Rehab clinics keep asking us for a powered leg exoskeleton to retrain walking in older teenagers, and they want the same suit to serve adult patients. It drives hips and knees. The wearer balances on two forearm crutches, which we supply, and a therapist walks behind. Wearers are 160 to 190 cm tall and weigh up to 100 kg. People change several times a day, so hip to knee (380 to 480 mm), knee to sole (440 to 580 mm) and width across the hips (330 to 450 mm) must adjust without tools. The padding has to come off for washing.

Each driven joint needs 40 Nm sustained, 120 Nm in short peaks, and 150 degrees a second. Hips go from 25 degrees back to 105 forward, knees to 90. Toes mustn't drag. It runs on 36 V with no trailing lead, lasts an 8-hour training day with 2.5 hours of that walking, and charges overnight. If power fails, the legs mustn't fold under someone standing, and a helper must still be able to seat them with the supply dead. The therapist may pull 300 N with each hand and must be able to stop it without letting go. The wearer must call for a step without letting go of a crutch. At its widest fit it has to pass an 850 mm door opening. Aim for 26.15 kg complete with crutches.

Plan on 50 a year at a build cost under €25,000. We have the usual medical-device workshop and suppliers: machining, grinding, sheet metal, welding, tube work, foundries, forges, plastics moulding and forming, composites, printing in plastic and metal, gears, springs, rubber, upholstery and electronics.

# The design

## What one step puts on the suit

A 100 kg wearer and a suit of about 30 kg put 130 × 9.81 = 1,275 N on one sole when the crutches are off the floor. At the 120 Nm peak, the shank cuff, 135 mm below the knee, bears 120 / 0.135 = 889 N. The thigh cuff, 212 mm from the hip at the shortest thigh, bears 566 N.

Rising from a chair is harder. Some 100 kg sitting 0.3 m behind the knees needs about 147 Nm at each knee, so the wearer must lean forward and push on the crutches.

## Where four motors can go

| Choice | Option | Outcome |
|---|---|---|
| Drive | Gearmotor in line with the joint | 119.5 mm long, starting 20 mm outside the drive plane: (220 + 20 + 119.5 + 64) × 2 = 847 mm wide, and more once the legs tilt outward. Too wide for the door |
| | Strain-wave sets | Compact, but I expect four of them to cost more than planetary gearheads with bevel pairs, against the cost aim |
| | **Motor along the thigh, planetary and bevel stages** | Slim, with a catalogue gearhead |
| Leg frame | Bars on both sides of the leg | At the narrowest fit the thigh cuffs leave about 33 mm between them, too little for two jointed bars that swing past each other |
| | **Outer side only** | Free between the legs, but bent sideways |
| Thigh length | Friction clamp alone | A hand lever at perhaps 3 kN and 0.15 friction holds 450 N, not 1,275 |
| | **Two opposed pawls on a rack, plus a clamp** | Positive both ways, in 5 mm steps |
| Motor drivers | In the backpack | 19 wires a drive, 38 a leg |
| | **Beside each motor** | 11 wires a leg |

## One drive for hips and knees

The gearhead gives 53:1 and the bevel pair (16 and 48 teeth) 3:1, so 159:1 in all. At an assumed efficiency of 0.7:

- 40 Nm needs 40 / (159 × 0.7) = 0.36 Nm from the motor, and 120 Nm needs 1.08. The frameless motor is rated 0.5 and 1.4.
- 4,000 rpm / 159 gives 151 degrees a second.
- The gearhead sees 120 / 3 = 40 Nm, or about 42 with the bevel pair's losses, against 45 allowed briefly; to be tested.

Two 6907 bearings stand 37 mm apart. The sole lies 100.5 mm inboard of their middle, so one-leg standing tilts the hip with 128 Nm. The inner bearing takes 128 / 0.037 + 1,275 / 2 = 4.1 kN, against a static rating of about 7.2 kN.

Two 6 mm dowels on a 48 mm circle pass the torque to each link, at 2.5 kN each. A steel pin in an arc slot stops each joint one degree beyond the controller's limits.

## A leg held from one side

The sole's middle is 136 mm inboard of the outer thigh plates, so they carry 1,275 × 0.136 = 173 Nm sideways. A flat 6 mm plate, 58 mm wide, would see 173,000 / 348 = 497 MPa, about the yield of 7075-T6, before any holes. Each therefore has a rib, 17.5 mm wide and 6 mm deep, on its inner face. With the pockets beside it, the section modulus is about 540 mm³ and the rib's crest sees 320 MPa. That settles 7075-T6.

The thigh cuff's arm has an 80 mm offset, so 566 N gives 45 Nm, or about 143 MPa at its slotted section.

## Changing wearers quickly

The thigh rail slides on a key between two gibs. The shank telescopes, with a 3 mm index pin every 5 mm and two cam levers. Hip width slides on two 20 mm rods a side, locked by a bronze wedge and a lever. Cuff positions, leg tilt and foot tilt are set once for a person, with a hex key.

## Toes up, weight down

The ankle is passive over 15 degrees. The wearer's foot and the suit's foot, about 2.6 kg some 70 mm ahead of the pivot, need 1.8 Nm. A spring of at least 88 N, 26 mm behind it, gives 2.3. An 8 mm foot plate carries the load back to a post beside the heel.

## When the power goes

A spring-applied brake on each rotor holds 0.62 × 159 = 99 Nm at the joint. On one leg it holds the full load up to 99 / 1,275 = 78 mm from the knee's axis. Each brake has a latching hand release in the thigh's front, which needs no supply.

The stop button sits on top of the therapist's right handle, and the control button on the left. The step key is a radio remote on the right crutch grip.

## Supply and wiring

Two 36 V, 5 Ah packs give 360 Wh. One braided cable a leg carries power, CAN and the run signal along the hip arm, over the hip axis under guards, and into the thigh. A slack loop in the upper thigh half follows the length setting.

## What fifty a year allows

Injection moulds and casting dies would be spread over too few suits, so the cost aim rules them out.

| Pieces | Material | Process and what it asks |
|---|---|---|
| Joint housings, lids, links, thigh plates, rails, brackets, beam, stirrups | 7075-T6 | Milled, anodised; rounded inner corners |
| Foot plates | 7075-T6 | Laser cut, bent, edges tapped |
| Motor housings and flanges, bulkheads | 6061-T6 | Milled |
| Inner plates, motor covers, pack tray | 5052-H32 | Laser cut; covers and tray bent; clinch nuts for threads |
| Joint shafts, width rods | 42CrMo4 | Turned, ground |
| Ankle pins, rotor shafts | Stainless 303 | Turned; rotor shafts also milled and ground |
| Ankle bushes, width wedges | Phosphor bronze | Turned; milled |
| Drive frames, guards, outlets | PA12 | Powder printed; kept out of the load path |
| Pack cover | ABS V0 | Vacuum formed, 3 degrees draft |
| Cuff and lumbar shells | PP | Cut, formed |
| Harness, pads, straps | Fabric, foam | Cut, sewn |
| Handles | 6061-T4 tube | Bent |

The joint housing and lid are symmetrical, so one pattern of each serves all four joints: 200 of each a year. Gearheads, motor kits, brakes, bevel pairs, bearings, packs, buckles and crutches are bought.

## Building and reaching it again

1. Build gearhead, motor, brake and encoder into a cartridge.
2. Fit shaft, wheel and bearings in the housing. Shim, close the lid, and bolt the cartridge on.
3. Add frame, driver and outer plate. Join hip and knee by the rail, lay the cables, and close the covers.
4. Fit beam and boards to the pack tray. Add shank and foot to each leg, and hang both legs on the beam.
5. Fit the batteries, close the pack, and screw on the sewn harness.

The inner thigh plate lifts off past the joint's disc, so a driver can be reached with the joint whole.

## Check against the brief

- **Fit without tools:** met. Thigh 370 to 490 mm, knee to sole 420 to 590, hips 320 to 460.
- **100 kg wearer:** missed as drawn. The ribs stay below yield by calculation, but I estimate 455 MPa at the plates' screw holes and 560 at one hole's edge, with the plate then leaning on the motor. That is past yield, at every step, and even the ribs' 320 is too much over a million steps: the plates must be deeper along their whole length, sized for fatigue and then tested, at some cost in mass. The thigh rail sees 1,275 × 0.146 = 186 Nm on about 740 mm³, or 250 MPa, across its engraved scale: it and the shank rails have to be worked out for fatigue, and thickened where they fail. By the guess above, the shank's two levers hold 900 N, so its 3 mm pin must take the other 375: also to be worked out, with a thicker pin if it bends.
- **Torque and speed:** 40 and 120 Nm by calculation, though the driver's 9 A limit gives the peak torque only up to about 70 degrees a second. The 150 degrees a second is missed as the packs run down, with only 1 to spare at 36 V. Speed, efficiency, gear life and the motor's heat under its closed cover to be tested. The motor needs a winding that reaches 4,000 rpm on nearly empty packs; it will draw more current, for which driver, leads and plugs have to be sized.
- **Range:** met. Hip 30 back to 120 forward, knee 90. With ten degrees more, the cuffs at their worst settings would clear each other by only about 1 mm at the knee's stop, which can pinch skin or fingers. The stop at 91 degrees alone would leave some 20 mm, and a finger needs 25, so the shank cuff's rear limit also lies 10 mm further forward. The buckles, which come closest, are then 27.5 mm apart across the shank and 9.5 mm along it, or 29 mm in all; to be measured on the first suit. Large calves lose those 10 mm of room; to be tried on.
- **Toe clearance:** to be tested in walking.
- **36 V, no lead:** met.
- **8-hour day:** 2.5 × 110 W + 5.5 × 6 W = 308 Wh of 360. The 110 W is an estimate, to be tested. Packs worn below 308 / 360 = 86% no longer last the day, and must be replaced.
- **Overnight charge:** met with a separate 2 A charger; 10 Ah at 2 A is about 5 hours.
- **Power failure:** met for standing on both legs, where each brake holds its half up to 99 / 638 = 155 mm from the knee's axis. A deep bend on one leg may slip the brake; to be tested. A stronger brake has no room, with 1 mm free behind the encoder, so the controller must still be programmed to keep one-legged bends within 60 mm: 1,275 × 0.06 = 77 Nm, against the brake's 99. In a rise at the drive's peak the gearing's losses should leave the brake 120 × 0.7 = 84 Nm to hold; to be tested. Seating without supply: missed as drawn. The releases allow it, but the helper must bear the weight while the legs fold. Each driver needs a relay that shorts the dead motor's windings, to slow the fall; how far has to be worked out, and then tested. It must wait until the brake has stopped the motor: shorted at speed, a motor giving its 1.4 Nm peak would put 1.4 × 53 = 74 Nm on the gearhead, against 45 allowed.
- **300 N a hand:** the handle tube sees 78 MPa, against about 110 at yield; its short saddle is to be load tested.
- **Stop in hand:** met, for the right hand. **Step key on the crutch:** met.
- **Door:** met for the suit itself. 679 mm over the clamp levers, 741 with both legs tilted 4 degrees outward. The crutches must be drawn in to pass; to be tested.
- **Washing:** met. Bonded insoles could only be wiped, so each is held by two strips of hook tape and peels off. Four screws free the harness, two free each cuff, one frees each padded foot strap, and two free the seat pad once its straps are unthreaded.
- **Mass:** missed. 2 × (5.8 + 2.5 + 1.2 + 2.3) + 5.2 + 1.15 is about 30 kg, some 4 kg over. The bought parts of the drives alone are over 6.5 kg. The feet carry the suit, but staff must lift it. The new plates add to that. Will the clinics accept it, with two people lifting?
- **Cost:** not costed; quotes must show it under €25,000 before release. One shared drive, catalogue gearheads and no injection moulds serve it.

Two more weak spots are mine. A stumble could load the inner joint bearing above its static rating, and the thigh cable's slack loop lies unclipped beside the motor. The stumble's load has to be worked out, and a larger bearing fitted if it passes 7.2 kN; the loop needs a guide.

## Thighs that may break, knees that may fold

The deeper thigh plates, the relays and the new winding aren't in the model below. All three hold up its release, as do the sums for the rails and the shank pin.

design.py (build123d, millimetres) builds the pieces and their assembly, and ends with product, the parts list, where each made piece names the folder of its shop programs. Its other words: bodies: what moves as one, the first standing still; joins: how the copies of a body hold; joints: a tree, each at 0 in the pose drawn; stops: copies that meet at the end of a range; couples: gears, screws, belts and cables; followers: pushed along until they touch; springs: their two ends; order: each copy with the way it comes from, and how far; show: about six seconds of the product at work; beside: lies by the product; slings: cloth or cord fast to two bodies; limbs: a latch, tab or flap that bends as part of its piece; carries: the load of its use; yearly: how many are made in a year; spec: the ratings, loads, sizes and flows of such a product; drives: what moves each axis; tools: tool points with their payload; balances: it walks, flies, swims or balances; harnesses: wires and cables with their ends, holds and runs, cut to length. Part 1 of 4:

FILE: design.py
"""Leg and trunk pieces are drawn for the left side: X rearward, Y up the link, Z outward."""
from collections import defaultdict
from contextlib import contextmanager
from functools import cache
from math import acos, asin, atan, atan2, cos, degrees, hypot, pi, radians, sin, tan

from build123d import *


TRUNK_LEAN, THIGH_LEAN, SHANK_LEAN, BELT_DROOP = 17, 11.5, 13.5, 20
THIGH, SHANK, ANKLE_HEIGHT, SOLE = 430, 397, 103, 20
HIP_RANGE, KNEE_RANGE, ANKLE_RANGE = (-30, 120), (0, 90), (0, 15)
OVERTRAVEL = 1  # from the controller's limits to the stop pins
THIGH_RANGE, SHANK_RANGE, WIDTH_RANGE = (370, 490), (420, 590), (320, 460)
TILT_RANGE, EVERSION_RANGE = (-3, 4), (0, 5)
DRIVE_OUT, FOOT_OUT = 220, 111  # motor axis and middle of the sole, from the middle plane

# Joint drive: the joint axis is Z, the motor lies along -Y
DISC_R, HOUSING_R, CAVITY_R = 61, 58.5, 50
HOUSING_Z, FLOOR_Z, NOSE, NOSE_HALF = (-27, 20), -24.5, 54, 35.5
UNDERCUT_R, UNDERCUT_D, UNDERCUT_TOP, UNDERCUTS = 35.5, 40, 5, [(-34, 62, -19), (62, 118, -10), (118, 214, -19)]  # lighten the wall under the rim: from, to, floor
O_RING, O_RING_SEAT, LID_SHIM, END_PLAY = (100, 1.5), (103.9, 1.15), 0.3, 0.05
LID_Z, PLATE_Z, INNER_Z, LINK_Z = (20, 24), (24, 30), (-30, -27), (-44, -31)
RIM_SCREW_R, RIM_SCREW_ANGLES = 54.5, (10, 65, 115, 170, 225, 315)
LID_DOWEL_ANGLES, LID_DOWEL_Z = (197, 343), (11, 27)
JOINT_BEARING, PINION_BEARING, NOSE_BEARING = (35, 55, 10), (20, 32, 7), (9, 13, 8)  # 6907, 6804 and HK0908
NOSE_BEARING_AT, PINION_BEARING_AT = 28.3, 51.5  # the teeth lie between them
NOSE_SEAT = NOSE_BEARING[1] - 0.03  # R6, as a drawn cup needs in light alloy; the cup lies between the pinion's toe and the 6907's outer ring
BEARING_Z, BEARING_LIP = (-32, 5), (51, 1.3)  # as far apart as flange and sensor allow, the inner one sealing the output; bore and thickness of its shoulder
SHIM_Z, NUT_Z = (z + JOINT_BEARING[2] for z in BEARING_Z)
WHEEL_SHIM, WHEEL_SPACER = 0.5, (35.1, 41, 5)  # thickness; bore, outside, length
WHEEL_SEAT, SHAFT_END = SHIM_Z + WHEEL_SHIM + WHEEL_SPACER[2], NUT_Z - 0.3
FLANGE_D, FLANGE_Z, FLANGE_PCD, FLANGE_HOLLOW = 60, (-40, -34), 48, [(16, -40), (16, -37.5), (12.5, -34)]
DOWEL_DEPTHS = (5, 3.3)  # blind holes in flange and link shut the dowels in
STOP_R, SENSOR, SENSOR_Z, SENSOR_PITCH = 54, (62, 18), NUT_Z + 5, 55
SENSOR_SOCKET = (15, 4.4)  # stands in a pocket of the thigh plate
NUT_THREAD, WHEEL_RELIEF = (26, 1, 9), (32.2, 36.7, 14.4)  # diameter, pitch, depth; radii and floor
MODULE, PINION_TEETH, WHEEL_TEETH, BACKLASH = 2, 16, 48, 0.16
WHEEL_BACK, WHEEL_KEYWAY = [(41, 22.5), (36, 19.3), (28.5, 19.3), (28.5, 16.5), (18, 16.5), (17.51, 16)], (41.2, 6)
SPIGOT_D, GEARHEAD_AT, GEARHEAD_PCD = 35, 61.5, 45
GEARHEAD, PINION_SOCKET = (52, 67), (10.04, 14)  # diameter and length; across flats and depth
MOTOR_AT, MOTOR_D, MOTOR_Z = GEARHEAD_AT + GEARHEAD[1], 53, (4, 33.5)  # the motor's Z starts at the gearhead's back
STATOR, STATOR_Z, ROTOR, ROTOR_Z = (32, 50, 23), 6.5, (14, 31, 16), 10  # bore, outside and length of a frameless 50 x 14
END_TURNS, LEAD_NOTCH = (47, 4.5), (9, 6.5)  # across, and beyond each end of the stack; width and depth
ROTOR_BEARING, ROTOR_BEARING_Z, ROTOR_SHAFT_Z, ROTOR_FLATS = (8, 16, 5), (1, 27.5), (-9, 47), 7  # 688
BONDED_SEAT = ROTOR_BEARING[1] + 0.04  # the front bearing is fixed with retaining compound, the rear one floats
BRAKE, BRAKE_PCD, ENCODER = (48, 14), 43, (22, 5)
RELEASE_Z, RELEASE_SWING, RELEASE_LUG, RELEASE_REACH = 7.5, 10, 28, 71.5  # the brake's hand release; radii of its lug and of its handle's head
CARRIER_SCREWS = [(x, z) for x in (-30, 30) for z in (-13, 13)]
FACE_SCREWS, HIP_FACE_SCREWS = [(14, 25), (14, -25)], [(-16, -11), (11, -34)]

# Thigh
FRONT, PLATE_REAR, HALF_THIGH = -70, -12, 184
RIB_X, RIB_TIP, RIB_Z, RIB_ROOT = (-57, -39.5), -2, 18, 1  # inside each thigh plate
RIB_TAILS = {"hip": [(RIB_X[0], -137, 10), (-39, -167, 4), (-30.5, -167, 4), (-30.5, -129, 10), (RIB_X[1], -117, 10)],  # under the rail's bolt and dowels
             "knee": [(-48, -162, 8), (-30.5, -162, 8)]}  # under the guide key
HUB_POCKET, POCKET_DEPTH, HIP_HUB_DEPTH = (16.5, 15), 4.5, 3.5  # radius and width; the hip's hub carries the belt anchor
DISC_POCKETS = [(38, -38, 39, 22), (38, 83, 164, 22), (49, 26, 49, 16), (49, 81, 99, 16), (49, 131, 154, 16)]  # radius, from, to and width
LEG_POCKETS = {"hip": [(-67, -58.5, -166, -58, 4.2), (-37.5, -18, -114, -77, 7)], "knee": [(-67, -57.5, -112, -58, 4.2), (-32.5, -18, -112, -77, 7)]}  # beside the rib
MOTOR_RELIEF = (-14.5, 5, -170, -108, 6.5)
COVER_EDGE, COVER_X, COVER_R, COVER_T, COVER_FROM = -25, 22, 30, 1.2, 62
COVER_SCREW_X, COVER_SCREWS, CLAMP_AT = -19, (68, 120, 174), 147
PILLARS, SPACER_D, BULKHEAD, END_WALL = [(-62, -48), (-62, -177), (-34, -177)], 8, (38, 9), 2
FRAME_LIP = (-21, 22)  # corner and radius of the vee that blunts the frame's wall where it runs out on the housing
DRIVER_AT, DRIVER, DRIVER_PITCH = (-47.5, -119, RIB_Z - 5), (37, 102), 94
BLOCK_X, BLOCK_Y, POST_Y, BLOCK_PITCH, LEG_CABLE_HOLE = -48, -138, -126, 28, (-47.5, -154)
BLOCK_SCREWS, CABLE_POST_SCREWS = ([(BLOCK_X + s * BLOCK_PITCH / 2, y) for s in (-1, 1)] for y in (BLOCK_Y, POST_Y))
COVER_NUTS, CLINCH_HOLE = [(COVER_SCREW_X, -y) for y in COVER_SCREWS], 5.4  # self-clinching nuts M4
INNER_NUTS = {"hip": CABLE_POST_SCREWS + COVER_NUTS, "knee": BLOCK_SCREWS + COVER_NUTS}
LEG_CABLE_D, GROMMET_D, GUARD_GAP, GUARD_T = 5.4, 25, 7.5, 2.5
GUARD_SCREWS, GUARD_Z = [(x, y) for x in (69, 97) for y in (-15, 15)], LINK_Z[0] - GUARD_GAP - GUARD_T
THIGH_CABLE_HOLE = (38, -12)
RAIL_X, RAIL_Y, RAIL_Z, RAIL_FLANGE = (-58, -26), (-382, -124), (30, 44), (4, 5)
RAIL_BOLTS, KEY_X, GUIDE_KEY = [(-50, -135), (-50, -174)], -42, (109, 179)
RAIL_DOWELS = [(-35, -134), (-35, -162)]
STEP, PAWL_X, PAWL_PIVOTS, PAWL_TOOTH, PAWL_HEEL, PAWL_SWING = 5, -64, (165, 131), 18, 9.5, 12.4
PAWL_FLANK, GIB_SPACER, GIB_TOP, GIB_BOLT = 20, (4.3, 6, 8), 39, (-63, sum(PAWL_PIVOTS) / 2)
PAWL_SPRING, PAWL_BACK = (0.8, 4.5, 12), 7.5  # wire, outside, fitted length; from the pivot to its seat
THIGH_CUFF = dict(half=73, radius=52, height=88, rear=64, out=97, at=158)  # rear: the face of its plate
SHANK_CUFF = dict(half=60, radius=40, height=88, rear=76, out=108, at=-135)
THIGH_CUFF_RANGE, CUFF_BACK_RANGE, CUFF_IN_RANGE = (-35, 15), (-30, 0), (0, 30)  # at every setting the cuffs leave room for a finger, 25, up to the knee's stop pin
CUFF_ARM_PITCH, CUFF_ARM_HEIGHT, SHANK_ARM_T, ARM_GROOVE = 16, 28, 14, (20, 3.5)
CUFF_ARM_T, CUFF_ARM_TIP, ARM_CLAMP_PITCH, ARM_RECESS = 10, 6, 16, (10.5, 3)  # the thigh's arm; its clamp screws lie sunk
CUFF_STRAP_AT, BUCKLE_ANGLE, RIVET_X, WEBBING_T = 31, 50, -10, 1.5
CUFF_PLATE, CUFF_STRIP_T, CUFF_SCREWS = (32, 86, 6), 3, [(0, s * CUFF_STRAP_AT) for s in (-1, 1)]
SLEEVE_HOLE, SLEEVE_HEAD = 6.8, 1  # for sleeve nuts M5

# Shank and ankle: Z is measured from the middle plane
UPPER_X, UPPER_Y, UPPER_Z = (-34, 22), (-345, -63), (206, 213)
LIP, LIP_DEPTH, HEAD_END = 7, 5, -103  # at the longest setting the lips still guide the lower rail over 71
LOWER_Z, LOWER_TOP, LOCK_AT = (194, 206), 233, (9, 220)
SHANK_SCREWS, HEAD_SCREW = [(x, y) for x in (-28, 3) for y in (-70, -84, -98)], (UPPER_X[1], -91, 207)
SHANK_CLAMP_X, SHANK_CLAMPS, SHANK_NOTCHES = -11, (-296, -318), range(-280, -150, 10)
ANKLE_SCREWS, ANKLE_DOWEL = [(x, y) for x in (0, 10) for y in (30, 54)], (5, 42)
PIN_HOLLOW = (10, 20)
ANKLE_PIN, ANKLE_EYE, STIRRUP_Z, CHEEK_Z, BLOCK_TOP = 16, 20, (177.8, 193.8), 172, 62
SPRING_X, LIMIT_X, ANKLE_MID, ANKLE_SCREW_SUNK = 26, -30, sum(STIRRUP_Z) / 2, 4
TAPPET, SPRING_PLUG, BUSH_HALF = (10, 14), (12, 10), (STIRRUP_Z[1] - STIRRUP_Z[0]) / 2 + 0.1
ANKLE_BUSH = [(ANKLE_EYE / 2 + r, z) for r, z in ((-0.3, BUSH_HALF), (0.03, BUSH_HALF - 0.5), (0.03, -BUSH_HALF))]
EVERSION_X, EVERSION_SCREWS, POST_TOP, POST_BASE = -16, (33, 63), 71, 10

# Foot: X rearward from the ankle, Y inward from the sole's middle, Z from the floor
HEEL, TOE, TOE_BEND, TOE_RISE, SOLE_HALF = 46, -236, -185, 20, 50
TREAD_T, FOOT_T, TAB_T, TAB_OUT, TAB_SCREW_Z = 4, 8, 4, 59, 35
TAB_PITCH, EDGE_SCREW_Z, POST_OUT, LIP_SCREWS = 12, TREAD_T + FOOT_T / 2, 84, (3.5, 20.5)
STRAP_X, STRAP_TOP, HEEL_BAND_Z = (-97, -158), (132, 92), (26, 62)
BAND_SCREW_X, BAND_SCREWS = -4, (42, 55)
INSOLE_TAPE, INSOLE_TAPE_X = (25, 80, 2.5), (-107, -32)  # width, length and closed thickness; where the strips cross the sole
POST_FRONT, POST_SCREWS = -54, [(x, y) for x in (-46, 12) for y in (-65.5, -77.5)]

# Pelvis and pack: from the hip axis, in the leaning trunk
ARM_ANGLE, ARM_WIDTH, ARM_END = 32, 44, 143
ARM_SCREWS = [(150, -13), (150, 0), (150, 13), (124, -13), (124, 13)]  # along and across the arm
BRACKET_X, BRACKET_Y, BRACKET_Z = (166, 200), (47, 152), (145, 192)
BRACKET_RIBS, BRACKET_RIB = (64, 78, 92), (32, 4, 1.5)  # where they start; length, width, height
TILT_Z, TILT_PIVOT, TILT_LOCK = 181, 100, 68
ROD_X, ROD_Y, ROD_D, ROD_Z, ROD_SCREW_Z, WEDGE_ANGLE = 183, (62, 106), 20, (7, 170), 157, 20
BEAM_Y, BEAM_HALF, BEAM_POCKET, BEAM_CLAMP_Z = (45, 123), 139, 80, 110
ROD_BUSH = (20, 23, 10)  # ISO 3547
WEDGE_GUIDE = 8  # a pin beside the stud keeps the wedge square
BEAM_SCREWS = [(y, z) for y in (38, 130) for z in (-40, 40)]
HANDLE_D, HANDLE_X, HANDLE_TOP, HANDLE_OUT = 25, 212.5, 339, 205
HANDLE_RUNS, HANDLE_BEND, HANDLE_R, SADDLE_PITCH = (131, 55), 35, 75, (42, 9)
SADDLE_AT, BUTTON_X, SADDLE_SCREWS = 15, 14, [(a * SADDLE_PITCH[0] / 2, b * SADDLE_PITCH[1] / 2) for a in (-1, 1) for b in (-1, 1)]
HANDLE_SLEEVE = (20.8, 9, 50)
TRAY_X, TRAY_Y, TRAY_HALF, TRAY_T = (164, 221), (-40, 372), 90, 2
PACK_SKIRT, PACK_SCREW_X, PACK_SCREWS, PACK_WALL = 208, 215, (-28, 36, 207, 350), 2.2
CORNER_SCREW_X, CORNER_BLOCK, MOUNT_SCREWS = (177, 199), (32, 12, 10), [(193, 262), (193, 286)]
PACK_CROWN = [(227, 375), (266, 328), (264, 240), (246, 66), (226.5, -39.5), (224, -42)]
BACK_SCREWS = [(y, z) for y in (200, 350) for z in (-8, 8)]
SHELL_ROWS, SHELL_PITCH, SHELL_STRIP = (84, 270), 84, (104, 22, 4)
SHELL_SCREWS = [(y, s * SHELL_PITCH / 2) for y in SHELL_ROWS for s in (-1, 1)]
BATTERY, BATTERY_AT, BATTERY_STRAP_Z = (45, 110, 74), (201, 49), 62
POWER_BOARD, POWER_AT, CONTROLLER, CONTROLLER_AT, BOARD_X = (150, 60), -2, (130, 70), 320, 172
OUTLET_AT, OUTLET_SCREWS, OUTLET_HOLES = (190, 16), [(-10, -17), (10, 17)], [(7, 0), (-6, 0)]
BACK_X, CORSET_FRONT, CORSET_HALF, CORSET_Y, CORSET_T = 158, -120, 148, (62, 272), 5
SHOULDER_OUT, SHOULDER_TOP, SHOULDER_FRONT, HANGER_OUT, BELT_WIDTH = 72, 525, -19, 36, 30
PAD, BACK_PADS = (35, 74, 10), (136, 218, 323)  # half width, height, depth
BUCKLE_SLOTS, TAIL_OUT, CHEST_CORNER, SHOULDER_BUCKLE = (22, 31), 12, (CORSET_FRONT - 1.5, 345), 75
SIDE_STRAP_Y, SIDE_BUCKLE_ANGLE = 245, 42
SEAT_PAD_T, SEAT_RIVET, BINDING = 5, (-54, 50), 8
SEAT_CORNER, SEAT_REAR, SEAT_BUCKLE, ANCHOR_BUSH = (80, 257), 205, 61, (4.8, 7.8)
CLIP_AT, PANEL_X, PANEL_Z = 97, 197, 50  # the guard's cable clamp, main switch and charging socket

# Crutch: Z up the tube from the tip, the grip toward -X
CRUTCH_COLLAR, CRUTCH_SOCKET, CRUTCH_GRIP, CRUTCH_RAKE, GRIP_LENGTH = 290, 795, 875, 17, 125
REMOTE_BOARD, REMOTE_SCREWS = (48, 32), [(-20, -12), (20, 12)]
REMOTE_KEYS, KEY_SIZE, KEY_TONGUE = [(15, -7), (-4, 7)], 10, 17
CRUTCHES = {"left": ((-628, -558), (-483, -340, 839), -14), "right": ((-790, 530), (-572, 300, 850), -8)}  # tip, aim, turn

# Nets of the plugs, from pin 1
BUS_PINS = ("+36V", "+36V", "RUN", "CANH", "ONWARD", "ONWARD", "GND", "GND", None, "CANL", "GND", "GND")
ONWARD_PINS = ("RUN", "CANH", "ONWARD", "ONWARD", None, "CANL", "GND", "GND")
MOTOR_PINS, BRAKE_PINS, SENSOR_PINS = ("WINDING", "GND", "U", "V", "W"), ("BRAKE_FEED", "BRAKE"), ("+3V3", "GND", "SCL", "SDA")
FEEDBACK_PINS = ("+5V", "GND", "HALL1", "HALL2", "HALL3", "ENC_A", "ENC_B", "ENC_I")
LINK_PINS = ("+5V", "GND", "VOLTS", "CANH", "CANL", "BUTTON", "RUNNING", "ARM")

PITCH = {2: 0.4, 3: 0.5, 4: 0.7, 5: 0.8, 6: 1, 8: 1.25, 10: 1.5, 12: 1.75}
CLEAR = {2: 2.4, 3: 3.4, 4: 4.5, 5: 5.5, 6: 6.6, 8: 9}
TIGHT = 0.007  # k6 bearing seats, on the radius
DOWEL, LID_DOWEL, STOP_HOLE = 6.008, 4.008, 5.98  # m6, and its press fit in aluminium
SLIP = {4: 4.05, 6: 6.05}  # a pair of dowels is tight in one piece, and slips into holes of this size in the other
X, Y, Z = Vector(1, 0, 0), Vector(0, 1, 0), Vector(0, 0, 1)
CUT, KEEP = Mode.SUBTRACT, Mode.INTERSECT


# ---------------------------------------------------------------- sketches and features
def polar(r, angle, across=0):
    a = radians(angle)
    return r * cos(a) - across * sin(a), r * sin(a) + across * cos(a)


def path(points, closed=False):
    """Straights through corners (x, y) or (x, y, radius)."""
    at, edges, ends = [Vector(*p[:2]) for p in points], [], []
    for i, p in enumerate(points):
        if len(p) < 3 or not p[2]:
            ends.append((at[i], None, at[i]))
            continue
        a, b = (at[i - 1] - at[i]).normalized(), (at[(i + 1) % len(at)] - at[i]).normalized()
        half = acos(a.dot(b)) / 2
        ends.append((at[i] + a * (p[2] / tan(half)), at[i] + (a + b).normalized() * (p[2] / sin(half) - p[2]), at[i] + b * (p[2] / tan(half))))
    for i, (start, middle, end) in enumerate(ends):
        if middle is not None:
            edges.append(Edge.make_three_point_arc(start, middle, end))
        following = ends[(i + 1) % len(ends)][0]
        if (closed or i < len(ends) - 1) and (following - end).length > 1e-6:
            edges.append(Edge.make_line(end, following))
    return Wire(edges)


def outline(*points):
    face = Face(path(points, closed=True))
    return Sketch([face if face.normal_at().Z > 0 else -face])


def box(x0, x1, y0, y1, r=0):
    return outline((x0, y0, r), (x1, y0, r), (x1, y1, r), (x0, y1, r))


def disc(r, at=(0, 0)):
    return Sketch([Face(Wire.make_circle(r, Plane((*at, 0))))])


def slot(a, b, width):
    run = Vector(*b) - Vector(*a)
    return Pos(*a) * Rot(0, 0, degrees(atan2(run.Y, run.X))) * box(-width / 2, run.length + width / 2, -width / 2, width / 2, width / 2)


def arc_slot(r, start, end, width):
    with BuildSketch() as sketch:
        SlotArc(Edge.make_three_point_arc(polar(r, start), polar(r, (start + end) / 2), polar(r, end)), width)
    return sketch.sketch


def hexagon(flats):
    return outline(*[polar(flats / 2 / cos(pi / 6), 60 * i) for i in range(6)])


def layer(sketch, low, high, mode=Mode.ADD, on=Plane.XY):
    """Extrudes a sketch between two heights above a plane."""
    return extrude(on.offset(low) * sketch, high - low, dir=on.z_dir, mode=mode)


def spun(profile, on=Plane.XY):
    return on * Solid.revolve(Plane.XZ * outline(*profile).face(), 360, Axis.Z)


def turned(profile, mode=Mode.ADD, on=Plane.XY):
    """Revolves a profile of (radius, z)."""
    add(spun(profile, on), mode=mode)


def bore(points, way, profile):
    """Cuts a round hollow of (radius, depth) into the piece at each point."""
    add([spun([(0, profile[0][1]), *profile, (0, profile[-1][1])], Plane(p, z_dir=way)).rotate(Axis(p, way), 45) for p in points], mode=CUT)


def drill(points, way, d, depth, lead=0):
    bore(points, way, [(d / 2 + lead, 0), (d / 2, lead), (d / 2, depth)] if lead else [(d / 2, 0), (d / 2, depth)])


def tap(points, way, d, depth):
    """Blind thread, with its core hole two pitches deeper."""
    core = round(d - PITCH[d], 1) / 2
    bore(points, way, [(d / 2, 0), (d / 2, depth), (core, depth), (core, depth + 2 * PITCH[d])])


def countersink(points, way, d, depth):
    """For ISO 10642."""
    drill(points, way, CLEAR[d], depth, lead=(2.24 * d - CLEAR[d]) / 2)


def counterbore(points, way, d, depth, head, sunk):
    bore(points, way, [(head / 2, 0), (head / 2, sunk), (CLEAR[d] / 2, sunk), (CLEAR[d] / 2, depth)])


def level(points, z):
    return [(x, y, z) for x, y in points]


def sheet(points, t, low, high, on=Plane.XY, trim=None, seen=Plane.XZ):
    """Bent sheet: a section, extruded, trimmed to an outline seen from a plane, and thickened to the section's right."""
    wire = path(points)
    faces = [Face.extrude(on.offset(low) * edge, on.z_dir * (high - low)) for edge in wire.edges()]
    if trim is not None:
        prism = Solid.extrude(seen.offset(-600) * trim.face(), seen.z_dir * 1200)
        faces = [f for face in faces for kept in face.intersect(prism) or [] for f in kept.faces()]
    skin = Shell(faces)
    face = max(skin.faces(), key=lambda f: (f.geom_type == GeomType.PLANE, f.area))
    spot = face.position_at(0.5, 0.5)
    local = on.to_local_coords(spot)
    a, b = min(zip(points, points[1:]), key=lambda ab: Edge.make_line(ab[0][:2], ab[1][:2]).distance_to((local.X, local.Y, 0)))
    right = on.x_dir * (b[1] - a[1]) - on.y_dir * (b[0] - a[0])
    add(Solid.thicken(skin, t if face.normal_at(spot).dot(right) > 0 else -t))


def other_hand(part, about=Plane.XY):
    with BuildPart() as mirrored:
        add(mirror(part, about, mode=Mode.PRIVATE))
    return mirrored.part


# ---------------------------------------------------------------- joint drive, alike at hips and knees
RIM_SCREWS = [polar(RIM_SCREW_R, a) for a in RIM_SCREW_ANGLES]
LID_DOWELS = [polar(RIM_SCREW_R + 0.5, a) for a in LID_DOWEL_ANGLES]
FLANGE_SCREWS = [polar(FLANGE_PCD / 2, 60 * i) for i in range(6)]
FLANGE_DOWELS = [polar(FLANGE_PCD / 2, a) for a in (90, 270)]
GEARHEAD_SCREWS, MOTOR_SCREWS = ([polar(r, a) for a in (45, 135, 225, 315)] for r in (GEARHEAD_PCD / 2, 20))
MOTOR_EARS = [polar(MOTOR_D / 2 + 3.2, a) for a in (40, 140, 220, 320)]
BRAKE_SCREWS = [polar(BRAKE_PCD / 2, 120 * i) for i in range(3)]


def housing_outline(grow=0):
    with BuildSketch() as sketch:
        add((disc(HOUSING_R + grow) + box(-NOSE_HALF - grow, NOSE_HALF + grow, -NOSE - grow, 0)) & box(-80, 80, -NOSE - grow, 80))
        fillet([v for v in sketch.vertices() if abs(abs(v.X) - NOSE_HALF - grow) < 0.01 and v.Y > 1 - NOSE], 9 - grow)
    return sketch.sketch


def make_joint_housing():
    (low, top), lip, mouth = HOUSING_Z, BEARING_Z[0] - BEARING_LIP[1], SHIM_Z
    with BuildPart() as housing:
        layer(housing_outline(), low, top)
        layer(disc(29), lip, low)
        layer(disc(CAVITY_R), FLOOR_Z, top, CUT)
        for start, end, floor in UNDERCUTS:
            layer(arc_slot(UNDERCUT_R, start, end, UNDERCUT_D), floor, UNDERCUT_TOP, CUT)
        drill([(0, 0, top)], -Z, *O_RING_SEAT)
        layer(disc(30.5), LINK_Z[1] + 1, mouth)
        drill([(0, 0, mouth)], -Z, *JOINT_BEARING[1:], lead=0.5)
        drill([(0, 0, lip)], Z, *BEARING_LIP)
        drill([(0, -NOSE, 0)], Y, SPIGOT_D, 12, lead=0.5)
        tap([(x, -NOSE, z) for x, z in CARRIER_SCREWS], Y, 5, 9.8)
        tap(level(RIM_SCREWS, top), -Z, 4, 12)
        drill(level(LID_DOWELS, top), -Z, 4, top - LID_DOWEL_Z[0] + 0.6)
        drill([(0, STOP_R, low)], Z, STOP_HOLE, 13.5)
    return housing.part


def lid_boss():
    """Round the outer bearing, with the lug that carries the pinion's nose."""
    with BuildSketch() as sketch:
        add(disc(32.5) + box(-9.5, 9.5, -NOSE_BEARING_AT - NOSE_BEARING[2], 0))
        fillet([v for v in sketch.vertices() if abs(abs(v.X) - 9.5) < 0.01 and v.Y > -32.5], 5.2)
    return sketch.sketch


def make_joint_lid():
    """Seats metal to metal on the housing; two dowels pass the joint's torque through it to the thigh plate."""
    (low, top), mouth = LID_Z, BEARING_Z[1]
    with BuildPart() as lid:
        layer(disc(DISC_R) & box(-70, 70, 0.1 - NOSE, 70), low, top)
        layer(disc(CAVITY_R - 0.03) - disc(CAVITY_R - 2), low - 4, low)
        layer(box(-9, 9, -60, -40), low - 4, low - 2.2, CUT)
        layer(lid_boss(), mouth, low)
        layer(box(-9.5, 9.5, -NOSE_BEARING_AT - NOSE_BEARING[2], -NOSE_BEARING_AT), -9.5, mouth)
        drill([(0, 0, mouth)], Z, JOINT_BEARING[1], JOINT_BEARING[2] + LID_SHIM + END_PLAY, lead=0.4)
        drill([(0, -NOSE_BEARING_AT - NOSE_BEARING[2], 0)], Y, NOSE_SEAT, 12)
        drill([(0, 0, top)], -Z, 50, 20)
        layer(box(-31.5, 31.5, -9.5, 9.5, 9.5), SENSOR_Z, top, CUT)
        layer(Sketch() + [slot((0, -28), end, 7) for end in ((0, 0), (-30, -62), (30, -62))], top - 2.8, top, CUT)  # ways for the sensor's wires, left and right
        drill(level(RIM_SCREWS, top), -Z, CLEAR[4], 4)
        drill(level(LID_DOWELS, top), -Z, SLIP[4], 4)
        tap(level(FACE_SCREWS + [(-x, y) for x, y in FACE_SCREWS], top), -Z, 3, 6.8)
        tap([(s * SENSOR_PITCH / 2, 0, SENSOR_Z) for s in (-1, 1)], -Z, 2, 3)
    return lid.part


def shaft_profile(stock=0):
    low, top = FLANGE_Z
    r, collar, end = JOINT_BEARING[0] / 2 + TIGHT + stock, JOINT_BEARING[0] / 2 + 2.5, SHAFT_END
    rim = FLANGE_D / 2 - 0.02
    return [(r - 0.5 - stock, end), (r, end - 0.5 - stock), (r, BEARING_Z[0]), (collar - 0.3, BEARING_Z[0]), (collar, BEARING_Z[0] - 0.3), (collar, top),
            (rim, top), (rim, low + 0.5), (rim - 0.5, low)]


def make_joint_shaft():
    end = shaft_profile()[0][1]
    with BuildPart() as shaft:
        turned([(0, end), *shaft_profile(), (0, FLANGE_Z[0])])
        drill([(0, 0, end)], -Z, NUT_THREAD[0] - NUT_THREAD[1], 60)
        drill([(0, 0, end)], -Z, NUT_THREAD[0], NUT_THREAD[2])
        bore([(0, 0, 0)], Z, FLANGE_HOLLOW)
        drill(level(FLANGE_SCREWS, FLANGE_Z[0]), Z, 6, FLANGE_Z[1] - FLANGE_Z[0])
        drill(level(FLANGE_DOWELS, FLANGE_Z[0]), Z, 6, DOWEL_DEPTHS[0])
        for side in (Plane.YZ, Plane.YZ.rotated((0, 0, 180))):
            layer(slot((0, -13), (0, -1), 6), 14.5, 20, CUT, side)  # DIN 6885 keys 6 x 6 x 18
    return shaft.part


def nut_profile():
    r = NUT_THREAD[0] / 2
    return [(r - 1, -7), (r, -6), (r, -2), (r - 1, -2), (r - 1, 0), (20.5, 0), (20.5, 2.5)]


def make_shaft_nut():  # draws the bearings and the wheel together, and carries the magnet
    with BuildPart() as nut:
        turned([(0, -7), *nut_profile(), (0, 2.5)])
        drill([(0, 0, 2.5)], -Z, 6.1, 3)
        drill([(s * 16.5, 0, 2.5) for s in (-1, 1)], -Z, 3.2, 2.5)
    return nut.part


def make_wheel_shim():
    with BuildPart() as shim:
        layer(disc(21) - disc(17.55), 0, WHEEL_SHIM)
    return shim.part


def wheel_spacer_bore():
    r, length = WHEEL_SPACER[0] / 2, WHEEL_SPACER[2]
    return [(r + 0.3, length), (r, length - 0.3), (r, 0.3), (r + 0.3, 0)]


def make_wheel_spacer():  # between the wheel and its shim, which lies on the inner bearing
    _, outside, length = WHEEL_SPACER
    with BuildPart() as spacer:
        turned([*wheel_spacer_bore(), (outside / 2, 0), (outside / 2, length)])
    return spacer.part


def gap_flank(teeth, mate):
    """One flank of a bevel gear's gap, root to tip, as rays from the apex: a spherical involute."""
    cone, distance = atan(teeth / mate), MODULE * hypot(teeth, mate) / 2
    base, root, tip = asin(sin(cone) * cos(radians(20))), cone - 1.2 * MODULE / distance, cone + 1.3 * MODULE / distance
    unwound = lambda g: acos(cos(g) / cos(base)) / sin(base) - acos(tan(base) / tan(g)) if g > base else 0
    start = max(root, base)
    cones = ([root] if root < base else []) + [start + (tip - start) * i / 6 for i in range(7)]
    halves = [pi / 2 / teeth + BACKLASH / MODULE / teeth + unwound(g) - unwound(cone) for g in cones]
    return [Vector(sin(g) * cos(h), sin(g) * sin(h), cos(g)) for g, h in zip(cones, halves)]


def cut_teeth(teeth, mate, near, far, phase=0):
    middle = Vector(teeth, 0, mate).normalized()
    sections = []
    for distance in (near, far):
        one = [ray * (distance / ray.dot(middle)) for ray in gap_flank(teeth, mate)]
        two = [Vector(p.X, -p.Y, p.Z) for p in one]
        edges = [Edge.make_spline(one[-7:]), Edge.make_spline(two[-7:]), Edge.make_line(one[0], two[0]), Edge.make_line(one[-1], two[-1])]
        sections.append(Wire(edges + [Edge.make_line(*side[:2]) for side in (one, two) if len(side) > 7]))
    gap = Solid.make_loft(sections, ruled=True)
    add([gap.rotate(Axis.Z, 360 * (i + phase) / teeth) for i in range(teeth)], mode=CUT)


def tip_slope(teeth, mate):
    return tan(atan(teeth / mate) + 2 / hypot(teeth, mate))


def wheel_profile():
    """The toothed side, from the hub outward; the apex is the origin."""
    slope, hub = tip_slope(WHEEL_TEETH, PINION_TEETH), -BEARING_Z[1]
    return [(20.9, hub), (21.4, hub + 0.5), (23.5, hub + 0.5), (23.5, 10.6), (10.6 * slope, 10.6), (48.6, 48.6 / slope), (48.6, 22.5)]


def make_bevel_wheel():
    with BuildPart() as wheel:
        turned([(WHEEL_BACK[-1][0], -BEARING_Z[1]), *wheel_profile(), *WHEEL_BACK])
        layer(disc(WHEEL_RELIEF[1]) - disc(WHEEL_RELIEF[0]), 0, WHEEL_RELIEF[2], CUT)
        cut_teeth(WHEEL_TEETH, PINION_TEETH, 37, 54, 0.5)
        layer(box(-WHEEL_KEYWAY[0] / 2, WHEEL_KEYWAY[0] / 2, -WHEEL_KEYWAY[1] / 2, WHEEL_KEYWAY[1] / 2), -BEARING_Z[1] - 1, 1 - WHEEL_SEAT, CUT)
    return wheel.part


def pinion_profile():
    slope, r, nose = tip_slope(PINION_TEETH, WHEEL_TEETH), PINION_BEARING[0] / 2 + TIGHT, NOSE_BEARING[0] / 2
    tip, seat, end = NOSE_BEARING_AT + 0.2, PINION_BEARING_AT, PINION_BEARING_AT + PINION_BEARING[2]
    return [(nose - 0.8, tip), (nose, tip + 0.8), (nose, 36.8), (36.8 * slope, 36.8), (17.3, 17.3 / slope), (17.3, 49), (11.7, 49), (11.7, seat), (r, seat), (r, end - 0.5), (r - 0.5, end)]


def make_bevel_pinion():
    profile, (flats, depth) = pinion_profile(), PINION_SOCKET
    tip, end = profile[0][1], profile[-1][1]
    with BuildPart() as pinion:
        turned([(0, tip), *profile, (0, end)])
        cut_teeth(PINION_TEETH, WHEEL_TEETH, 36, 54)
        drill([(0, 0, end)], -Z, 10, depth + 1.5)
        layer(hexagon(flats), end - depth, end, CUT)
    return pinion.part


def make_pinion_carrier():  # Z along the motor from the joint's axis, Y outward
    spigot, tip = SPIGOT_D / 2 - 0.02, PINION_BEARING_AT - 1.5
    with BuildPart() as carrier:
        layer(box(-35, 35, -21.4, 21.4, 5), NOSE, GEARHEAD_AT)
        turned([(0, tip), (spigot - 0.3, tip), (spigot, tip + 0.3), (spigot, NOSE), (0, NOSE)])
        drill([(0, 0, GEARHEAD_AT)], -Z, PINION_BEARING[1], GEARHEAD_AT - PINION_BEARING_AT + 0.1, lead=0.5)
        drill([(0, 0, tip)], Z, 29, 2)
        drill(level(CARRIER_SCREWS, NOSE), Z, CLEAR[5], 10)
        counterbore(level(GEARHEAD_SCREWS, NOSE), Z, 5, 10, 9, 5.2)
    return carrier.part


def motor_outline():
    with BuildSketch() as sketch:
        add(disc(MOTOR_D / 2) + [slot((0, 0), ear, 7) for ear in MOTOR_EARS])
        fillet([v for v in sketch.vertices() if abs(hypot(v.X, v.Y) - MOTOR_D / 2) < 0.01 and abs(v.Y) > 1], 3.2)
    return sketch.sketch


def make_motor_flange():  # leads the winding's heat on to gearhead, housing and thigh plate
    face, spigot = MOTOR_Z[0], ROTOR_BEARING_Z[0] + ROTOR_BEARING[2]
    with BuildPart() as flange:
        layer(motor_outline(), 0, face)
        layer(disc(STATOR[1] / 2 - 0.03), face, spigot)
        layer(disc(9.98), -2, 0)
        drill([(0, 0, spigot)], -Z, BONDED_SEAT, ROTOR_BEARING[2], lead=0.3)
        drill([(0, 0, -2)], Z, 13.5, 4)
        countersink(level(MOTOR_SCREWS, spigot), -Z, 3, spigot)
        drill(level(MOTOR_EARS, 0), Z, 3, face)
    return flange.part


def make_motor_housing():
    (mouth, back), seat = MOTOR_Z, ROTOR_BEARING_Z[1]
    with BuildPart() as housing:
        layer(motor_outline(), mouth, mouth + 3)
        layer(disc(MOTOR_D / 2), mouth, back)
        drill([(0, 0, mouth)], Z, STATOR[1], STATOR_Z + STATOR[2] - END_TURNS[1] - mouth, lead=0.3)
        layer(disc(STATOR[1] / 2 - 1), mouth, back - 3, CUT)
        layer(disc(10), seat, back)
        drill([(0, 0, seat)], Z, ROTOR_BEARING[1], ROTOR_BEARING[2] + 0.1)
        drill([(0, 0, back)], -Z, 13.5, 2)
        layer(box(-30, -20, -LEAD_NOTCH[0] / 2, LEAD_NOTCH[0] / 2), mouth, mouth + LEAD_NOTCH[1], CUT)  # for the stator's leads
        drill(level(MOTOR_EARS, mouth), Z, CLEAR[3], 3)
        drill(level(BRAKE_SCREWS, back), -Z, 2, 3)
    return housing.part


def rotor_shaft_profile(stock=0):
    """From the sun's end to the brake's."""
    (start, end), (front, rear), (d, _, width) = ROTOR_SHAFT_Z, ROTOR_BEARING_Z, ROTOR_BEARING
    r, stub, hub, top = d / 2 + TIGHT / 2 + stock, d / 2 - 0.1, ROTOR[0] / 2 - 0.02, ROTOR_Z + ROTOR[2]
    return [(stub - 0.4, start), (stub, start + 0.4), (stub, front - 1), (r, front), (r, front + width), (5, front + width), (5, ROTOR_Z - 2), (8.5, ROTOR_Z - 2),
            (8.5, ROTOR_Z), (hub, ROTOR_Z), (hub, top - 0.5), (hub - 0.5, top), (5, top), (5, rear), (r, rear), (r, rear + width), (stub, rear + width + 1), (stub, end - 0.4), (stub - 0.4, end)]


def make_rotor_shaft():  # two flats at each end drive the sun and the brake's disc
    start, end = ROTOR_SHAFT_Z
    with BuildPart() as shaft:
        turned([(0, start), *rotor_shaft_profile(), (0, end)])
        for span in ((start, -2), (MOTOR_Z[1] + 0.5, end)):
            layer(box(-6, 6, -6, 6) - box(-ROTOR_FLATS / 2, ROTOR_FLATS / 2, -7, 7), *span, CUT)
        drill([(0, 0, end)], -Z, 4.1, 2)
    return shaft.part


def link_disc(stops, pockets):
    """The output disc: pilot for the shaft's flange, the stop pin's arc, and pockets."""
    low, top = LINK_Z
    drill([(0, 0, top)], -Z, FLANGE_D, top - FLANGE_Z[0], lead=0.5)
    layer(arc_slot(STOP_R, stops[0] + 0.3 - OVERTRAVEL, stops[1] - 0.3 + OVERTRAVEL, 6.6), top - 4, top, CUT)
    for r, start, end, width in pockets:
        layer(arc_slot(r, start, end, width), low + 2.5, top, CUT)
    countersink(level(FLANGE_SCREWS, low), Z, 6, 6)
    drill(level(FLANGE_DOWELS, FLANGE_Z[0]), -Z, SLIP[6], DOWEL_DEPTHS[1])


def lollipop(r, near, far, length, angle):
    """A disc with an arm between two offsets, blended at the root."""
    with BuildSketch() as sketch:
        add(disc(r) + box(0, length, near, far, 4))
        fillet([v for v in sketch.vertices() if abs(hypot(v.X, v.Y) - r) < 0.01 and v.X > 0], 12)
    return Rot(0, 0, angle) * sketch.sketch


@cache
def make_left_hip_link():
    low, top = LINK_Z
    with BuildPart() as link:
        layer(lollipop(60, -ARM_WIDTH / 2, ARM_WIDTH / 2, 162, 0) & Rot(0, 0, -ARM_ANGLE) * box(-70, ARM_END, -70, 150), low, top)
        fillet(link.faces().sort_by(Axis.Z)[0].edges(), 3)
        link_disc([90 - ARM_ANGLE - a for a in HIP_RANGE[::-1]], [(45, 111, 275, 22), (40.5, 40, 80, 13)])
        layer(slot((74, 0), (101, 0), 18), top - 7, top, CUT)
        drill(level(ARM_SCREWS, top), -Z, 6, 13)
        counterbore(level(GUARD_SCREWS, top), -Z, 3, 13, 6.5, 2)
    return link.part


def make_right_hip_link():
    return other_hand(make_left_hip_link())


@cache
def make_left_knee_link():
    low, top = LINK_Z
    with BuildPart() as link:
        layer(lollipop(60, *UPPER_X, 106, -90), low, top)
        fillet(link.faces().sort_by(Axis.Z)[0].edges(), 3)
        link_disc([270 - a for a in KNEE_RANGE[::-1]], [(45, -45, 147, 22), (40.5, 178, 222, 13)])
        layer(slot((-12.5, -73), (-12.5, -91), 18), low + 2.5, top, CUT)
        tap(level(SHANK_SCREWS, top), -Z, 5, 8)
    return link.part


def make_right_knee_link():
    return other_hand(make_left_knee_link())


# ---------------------------------------------------------------- thigh
def plate_outline(grow=0, r=DISC_R):
    r, front = r + grow, FRONT - grow
    touch = degrees(atan2(10, front) - acos(r / hypot(front, 10)))
    with BuildSketch() as sketch:
        add(disc(r) + outline((0, 0), polar(r, touch), (front, 10, 30), (front, -HALF_THIGH - grow, 4), (PLATE_REAR + grow, -HALF_THIGH - grow, 4), (PLATE_REAR + grow, -20)))
        fillet([v for v in sketch.vertices() if abs(v.X - PLATE_REAR - grow) < 0.01 and v.Y > -100], 8.5 - grow)
    return sketch.sketch


def rib_outline(tail):
    """From under the rail, between the pillar and the lid, to beside the housing."""
    (front, rear), wall, r = RIB_X, FRONT + 2.7 + RIB_ROOT, DISC_R + 0.2 + RIB_ROOT
    with BuildSketch() as sketch:
        add(outline((wall, RIB_TIP, 1.5), (wall, -36, 8), (front, -44, 6.5), *tail, (rear, -44), (rear, RIB_TIP)) - disc(r))
        fillet(sketch.vertices().filter_by(lambda v: abs(hypot(v.X, v.Y) - r) < 0.01).sort_by(Axis.Y)[-1], 1.5)
        fillet(sketch.vertices().filter_by(lambda v: abs(hypot(v.X, v.Y) - r) < 0.01).sort_by(Axis.Y)[0], 10)
    return sketch.sketch


def outer_plate(which):
    """The sole lies inboard of the plate, so the leg's load bends it sideways: a rib carries that, and the disc is solid where the rib meets it."""
    low, top = PLATE_Z
    with BuildPart() as plate:
        layer(plate_outline(), low, top)
        fillet(plate.faces().sort_by(Axis.Z)[-1].edges(), 3)
        layer(rib_outline(RIB_TAILS[which]), RIB_Z, low)
        fillet(plate.faces().filter_by(Plane.XY).sort_by(Axis.Z)[1].inner_wires()[0].edges(), RIB_ROOT)
        layer(Sketch() + [box(*pocket) for pocket in LEG_POCKETS[which]] + [arc_slot(*pocket) for pocket in DISC_POCKETS], low, low + POCKET_DEPTH, CUT)
        layer(disc(7, (-6, -GEARHEAD_AT - 4)), low, low + 2, CUT)  # clears the gearhead
        layer(box(*MOTOR_RELIEF), low, low + 2, CUT)  # clears the motor as the plate bends
        countersink(level(RIM_SCREWS, top), -Z, 4, 6)
        drill(level(LID_DOWELS, low), Z, SLIP[4], LID_DOWEL_Z[1] - low + 0.6)
        drill(level(FACE_SCREWS, top), -Z, CLEAR[3], 6)
        drill([(0, 0, top)], -Z, 6, 6)
        drill(level(PILLARS + [(COVER_SCREW_X, -y) for y in COVER_SCREWS], top), -Z, 4, 6)
    return plate.part


@cache
def make_left_hip_plate():
    (low, top), (r, width) = PLATE_Z, HUB_POCKET
    with BuildPart() as plate:
        add(outer_plate("hip"))
        layer(arc_slot(r, -105, 175, width), low, low + HIP_HUB_DEPTH, CUT)
        tap(level(RAIL_BOLTS[:1], top), -Z, 6, 7.5)  # blind, so that the rib's crest stays whole
        drill(level(RAIL_BOLTS[1:], top), -Z, 6, 6)
        drill(level(RAIL_DOWELS, top), -Z, 6, 6.1)  # blind, so that the dowels are shut in
        drill(level(HIP_FACE_SCREWS, top), -Z, 3, 6)
    return plate.part


def make_right_hip_plate():
    return other_hand(make_left_hip_plate())


@cache
def make_right_knee_plate():
    (low, top), (r, width) = PLATE_Z, HUB_POCKET
    with BuildPart() as plate:
        add(outer_plate("knee"))
        layer(disc(r + width / 2) - disc(r - width / 2), low, low + POCKET_DEPTH, CUT)
        layer(slot((KEY_X, -GUIDE_KEY[0] - 4), (KEY_X, 4 - GUIDE_KEY[1]), 8), top - 3, top, CUT)
        drill([(PAWL_X, -y, top) for y in PAWL_PIVOTS], -Z, 4, 6)
        drill([(COVER_SCREW_X, -CLAMP_AT, top), (GIB_BOLT[0], -GIB_BOLT[1], top)], -Z, 6, 6)
    return plate.part


def make_left_knee_plate():
    return other_hand(make_right_knee_plate())


def inner_plate(which):  # lifts off past the output disc, for the driver and its plugs
    with BuildPart() as plate:
        layer((plate_outline() & box(-80, PLATE_REAR, -200, 22)) - disc(DISC_R - 0.4), -1.5, 1.5)
        drill(level(PILLARS, 2), -Z, CLEAR[4], 4)
        drill(level(INNER_NUTS[which], 2), -Z, CLINCH_HOLE, 4)
    return plate.part


def make_knee_inner_plate():
    return inner_plate("knee")


def make_hip_inner_plate():
    with BuildPart() as plate:
        add(inner_plate("hip"))
        drill(level([LEG_CABLE_HOLE], 2), -Z, GROMMET_D, 4)
    return plate.part


def make_pillar_spacer():
    return make_ring(5, SPACER_D, PLATE_Z[0] - INNER_Z[1])


def make_bulkhead():  # ties the inner plate, and at the knee the cuff, to the outer plate
    (width, t), half = BULKHEAD, (PLATE_Z[0] - INNER_Z[1]) / 2
    with BuildPart() as bulkhead:
        layer(box(-width / 2, width / 2, -half, half, 1), -t / 2, t / 2)
        layer(box(-9, 9, -17, 17, 4) + [Pos(0, s * (half + 2)) * box(-9, 9, -4, 4, 3.2) for s in (-1, 1)], -t / 2, t / 2, CUT)
        drill([(s * BLOCK_PITCH / 2, half, 0) for s in (-1, 1)], -Y, CLEAR[4], 2 * half)
    return bulkhead.part


def cover_section(r, start):
    return [(start, -r), (COVER_X + r, -r, r - 1), (COVER_X + r, r, r - 1), (start, r)]


@cache
def make_drive_frame():
    """Closes the front and the end of a thigh half, and carries the driver and the motor cover."""
    low, top = INNER_Z[1], PLATE_Z[0]
    x, y, z = DRIVER_AT
    end, seat = END_WALL - HALF_THIGH, Pos(BLOCK_X, PILLARS[1][1]) * box(-BULKHEAD[0] / 2 - 0.2, BULKHEAD[0] / 2 + 0.2, -BULKHEAD[1] / 2 - 0.2, BULKHEAD[1] / 2 + 0.2)
    with BuildPart() as frame:
        layer(outline(*cover_section(COVER_R, PLATE_REAR + 0.3)), 20, HALF_THIGH, on=Plane.XZ)
        layer(outline(*cover_section(COVER_R - 2.5, -20)), 0, -end, CUT, Plane.XZ)
        layer(box(-20, 15, -176, -68) + box(22, 60, -176, -68), -31, 31, CUT)
        layer(outline((FRAME_LIP[0], 0, FRAME_LIP[1]), (FRAME_LIP[0] - 31, 31), (0, 31), (0, -31), (FRAME_LIP[0] - 31, -31)), COVER_X, 60, CUT, Plane.YZ)
        layer(plate_outline(0.3), top, 31, CUT)
        layer((plate_outline() & box(-80, -50, -200, 40)) - plate_outline(-2.5), low, top)
        layer(plate_outline() & box(-80, -20, -200, end), low, top)
        layer(box(-22, 0, -HALF_THIGH, end), low, top)
        layer(box(FRONT + 1, -28, end, -68), RIB_Z - 1.5, RIB_Z)
        layer(box(FRONT + 1, -27, end, -170.5), RIB_Z - 1.5, top)
        layer(disc(SPACER_D / 2 + 2, PILLARS[0]), low, RIB_Z - 0.5)
        layer(Sketch() + [disc(3.5, (x, y + s * DRIVER_PITCH / 2)) for s in (-1, 1)], z, RIB_Z)
        layer(Sketch() + [box(x + s * 18.3 - 0.8, x + s * 18.3 + 0.8, y - 48, y + 48) for s in (-1, 1)], z, RIB_Z)
        layer(box(37.5, 40.5, 15, 19), 148, -end, on=Plane.XZ)  # posts for cable ties
        layer(box(43.6, 46.6, -15, -11), 164, -end, on=Plane.XZ)
        layer(housing_outline(0.3) + box(-HOUSING_R - 0.3, HOUSING_R, 0, 80), -31, 31, CUT)
        layer(disc(DISC_R + 0.3) + box(-DISC_R - 0.3, DISC_R, 0, 80), LID_Z[0] - 0.3, 31, CUT)
        layer(disc(SPACER_D / 2 + 0.15, PILLARS[0]) + seat, low, top, CUT)  # spacer and bulkhead take the screws' load
        drill(level(RAIL_BOLTS[1:], top), -Z, 8.6, 1.5)
        sway, row = -FRONT * tan(radians(RELEASE_SWING / 2)), -MOTOR_AT - MOTOR_Z[1] - RELEASE_Z
        layer(slot((row, -sway), (row, sway), 5), FRONT, FRONT + 3, CUT, Plane.YZ)  # for the brake's release handle
        drill([(x, y + s * DRIVER_PITCH / 2, z) for s in (-1, 1)], Z, 4, RIB_Z - z)
        drill([(THIGH_CABLE_HOLE[0], -HALF_THIGH, THIGH_CABLE_HOLE[1])], Y, 14, 3, lead=1)  # passes the cable with its plug
    return frame.part


def make_mirrored_drive_frame():
    return other_hand(make_drive_frame())

def make_hip_motor_cover():
    with BuildPart() as cover:
        sheet(cover_section(COVER_R, COVER_EDGE), COVER_T, COVER_FROM, HALF_THIGH, Plane.XZ)
        drill([(COVER_SCREW_X, -y, 40) for y in COVER_SCREWS], -Z, CLEAR[4], 80)
    return cover.part


def make_knee_motor_cover():
    with BuildPart() as cover:
        add(make_hip_motor_cover())
        drill([(COVER_SCREW_X, -CLAMP_AT, 40)], -Z, CLEAR[6], 80)
    return cover.part


def notch(x, y, less=0):
    """A tooth space of the thigh rail's rack, open toward -X."""
    half = lambda depth: (1.1 - less) / cos(radians(PAWL_FLANK)) + (1.4 - depth) * tan(radians(PAWL_FLANK))
    return outline((x - 1, y - half(-1)), (x + 1.4 + (1.1 - less) / sin(radians(PAWL_FLANK)), y, 1.1 - less), (x - 1, y + half(-1)))


@cache
def make_left_thigh_rail():
    (front, rear), (low, top) = RAIL_X, RAIL_Z
    first, last = PAWL_PIVOTS[0] + PAWL_TOOTH - THIGH_RANGE[0], PAWL_PIVOTS[1] - PAWL_TOOTH - THIGH_RANGE[1]
    with BuildPart() as rail:
        layer(box(front, rear, *RAIL_Y, 3), low, top)
        for x0, x1 in ((front - 20, front + RAIL_FLANGE[0]), (rear - RAIL_FLANGE[0], rear + 20)):
            layer(box(x0, x1, -420, -180, 5.5), low + RAIL_FLANGE[1], top, CUT)
        layer(Sketch() + [notch(front, y) for y in range(last, first + 1, STEP)], low, top, CUT)
        layer(slot((KEY_X, GUIDE_KEY[0] + 4 - THIGH_RANGE[1]), (KEY_X, GUIDE_KEY[1] - 4 - THIGH_RANGE[0]), 8.1), low, low + 4.3, CUT)
        ticks = [slot((-31.5, CLAMP_AT - n), (-43 if n % 10 == 0 else -36, CLAMP_AT - n), 1.2) for n in range(THIGH_RANGE[0], THIGH_RANGE[1] + 1, STEP)]
        layer(Sketch() + ticks, top - 0.3, top, CUT)
        drill(level(RAIL_BOLTS, top), -Z, CLEAR[6], top - low)
        drill(level(RAIL_DOWELS, low), Z, SLIP[6], 5)
    return rail.part


def make_right_thigh_rail():
    return other_hand(make_left_thigh_rail())


def make_pawl():
    reach = RAIL_X[0] - PAWL_X
    with BuildPart() as pawl:
        layer(outline((5.6, -5.6, 5.5), (5.6, PAWL_TOOTH + 5, 1), (-3.5, 34, 8), (-3.5, 64, 3), (-11, 64, 3), (-8, 20, 30), (-11, -10.5, 1.5), (-PAWL_BACK, -11.5), (-PAWL_BACK, -5, 1.6)), -2.4, 2.4)
        layer(notch(reach, PAWL_TOOTH, 0.03), -2.4, 2.4)
        drill([(0, 0, 3)], -Z, 7, 6)
    return pawl.part


def coil(wire, outer, fitted):
    return make_ring(outer - 2 * wire, outer, fitted)


def make_pawl_spring():
    return coil(*PAWL_SPRING)


def make_pawl_gib():
    """Holds the rail's front flange down and carries both pawls; Y from midway between their pivots."""
    (low, top), half, face = RAIL_Z, (PAWL_PIVOTS[0] - PAWL_PIVOTS[1]) / 2, PAWL_X - 4.85
    with BuildPart() as gib:
        layer(outline((-54.1, -35, 2), (-54.1, 35, 2), (-62, 35, 3), (FRONT, half + 6, 5), (FRONT, -half - 6, 5), (-62, -35, 3)), low + RAIL_FLANGE[1] + 0.1, top)
        layer(box(face, RAIL_X[0] - 0.4, 6.6 - half, half - 6.6, 0.5) + [disc(3.46, (PAWL_X, s * half)) for s in (-1, 1)], low, top)
        drill([(PAWL_X, s * half, top) for s in (-1, 1)], -Z, CLEAR[4], top - low)
        drill([(GIB_BOLT[0], 0, top)], -Z, 6.2, top - low)
        drill([(face, s * (half - PAWL_HEEL), low + 2.75) for s in (-1, 1)], X, 4.7, PAWL_X - PAWL_BACK + PAWL_SPRING[2] - face)
    return gib.part


def make_clamp_gib():
    """Floats 0.2 on two spacers; the cam rocks it on its heel onto the rail's rear flange. Y from the clamp's stud."""
    seat, top = COVER_R + COVER_T, GIB_TOP
    with BuildPart() as gib:
        layer(box(-29.9, PLATE_REAR, -34.5, 34.5, 2), seat, top)
        layer(box(-40, -14.5, -40, 40), seat, seat + 0.4, CUT)
        layer(box(-40, RAIL_X[1] + 0.3, -40, 40), seat, RAIL_Z[0] + RAIL_FLANGE[1], CUT)
        drill([(COVER_SCREW_X, CLAMP_AT - y, top) for y in COVER_SCREWS[1:]], -Z, GIB_SPACER[1] + 0.2, 9)
        drill([(COVER_SCREW_X, 0, top)], -Z, CLEAR[6], 9)
    return gib.part


def make_cable_post():  # a saddle with a tunnel for the leg cable's tie
    with BuildPart() as post:
        layer(box(-19, 19, -5, 5, 4), 0, 3)
        layer(box(-5, 5, 0, 13, 1) - box(-2.2, 2.2, 8, 10.5), -3, 3, on=Plane.YZ)
        drill([(s * BLOCK_PITCH / 2, 0, 0) for s in (-1, 1)], Z, CLEAR[4], 3)
    return post.part


def make_hip_guard():
    """Keeps the wearer off the leg cable, which it clamps to the hip link and leads over the axis between two round cheeks."""
    cheek = lambda inset: outline((inset - 10, 80), (inset - 10, 10 + inset, 24 - inset), (120, 10 + inset), (120, 80))
    face, hollow = (lollipop(58 - inset, inset - 20, 20 - inset, 104 - inset, 0) for inset in (0, 2))
    with BuildPart() as guard:
        layer(face, GUARD_GAP, GUARD_GAP + GUARD_T)
        fillet(guard.faces().sort_by(Axis.Z)[-1].edges(), 2)
        layer((face & cheek(0)) - (hollow & cheek(2)), 0, GUARD_GAP)
        mirror(about=Plane.XZ)
        layer(box(CLIP_AT - 4, CLIP_AT + 4, -11, 11) + [disc(4.5, p) for p in GUARD_SCREWS], 0, GUARD_GAP)
        layer(slot((0, -5), (0, LEG_CABLE_D / 2), LEG_CABLE_D), CLIP_AT - 4, CLIP_AT + 4, CUT, Plane.YZ)
        drill(level(GUARD_SCREWS, 0), Z, 4, 6)
    return guard.part


@cache
def make_left_thigh_guard():
    """Goes on flush from the hip guard, over the leg cable's swing, its post and its grommet."""
    fan = lambda n: outline((FRONT + n, -167 + n, 5 - n), (-26 - n, -167 + n, 5 - n), (-26 - n, -142, 20), (22 - n, -45), (FRONT + n, -22 - n, 5 - n))
    cover, foot = -COVER_R - COVER_T, INNER_Z[0] - 3
    with BuildPart() as guard:
        layer(fan(0), GUARD_Z, cover)
        fillet(guard.faces().sort_by(Axis.Z)[0].edges(), 4)
        layer(fan(0) & box(FRONT, FRONT + 2, -160, -40), cover, INNER_Z[0])
        layer(fan(2), GUARD_Z + GUARD_T, INNER_Z[0], CUT)
        layer(disc(DISC_R), GUARD_Z, INNER_Z[0], CUT)
        drill(level(COVER_NUTS, cover), -Z, 10, 3)
        drill([(*LEG_CABLE_HOLE, cover)], -Z, GROMMET_D + 5, 0.8)
        layer(Sketch() + [disc(6.2, p) for p in CABLE_POST_SCREWS], GUARD_Z + GUARD_T, foot)
        counterbore(level(CABLE_POST_SCREWS, GUARD_Z), Z, 4, foot - GUARD_Z, 8.4, foot - GUARD_Z - 3)
    return guard.part


def make_right_thigh_guard():
    return other_hand(make_left_thigh_guard())


# ---------------------------------------------------------------- cuffs: Z along the limb, X rearward from its middle
def cuff_line(cuff, inset, opening, back=0):
    """Round the limb, open at the front by so much to each side."""
    a, r = cuff["half"] - inset, cuff["radius"] - inset
    return [(-a, -opening), (-a, -a, r), (a - back, -a, r), (a - back, a, r), (-a, a, r), (-a, opening)]


def cuff_shell(cuff):
    with BuildPart() as shell:
        sheet(cuff_line(cuff, 1.5, 16), 1.5, -cuff["height"] / 2, cuff["height"] / 2)
        drill([(cuff["half"], y, z) for y, z in CUFF_SCREWS], -X, SLEEVE_HOLE, 2)
    return shell.part


def cuff_pad(cuff):
    """Lines the shell, and covers the strip and its nuts."""
    with BuildPart() as pad:
        sheet(cuff_line(cuff, 6.5, 2, CUFF_STRIP_T + SLEEVE_HEAD), 5, -cuff["height"] / 2, cuff["height"] / 2)
    return pad.part


def buckle_spot(cuff, along, out=0):
    """A point by the tangent at the cuff's outer rear corner, where its buckles lie."""
    centre, (x, y) = cuff["half"] - cuff["radius"], polar(cuff["radius"] + out, -BUCKLE_ANGLE, along)
    return x + centre, y - centre
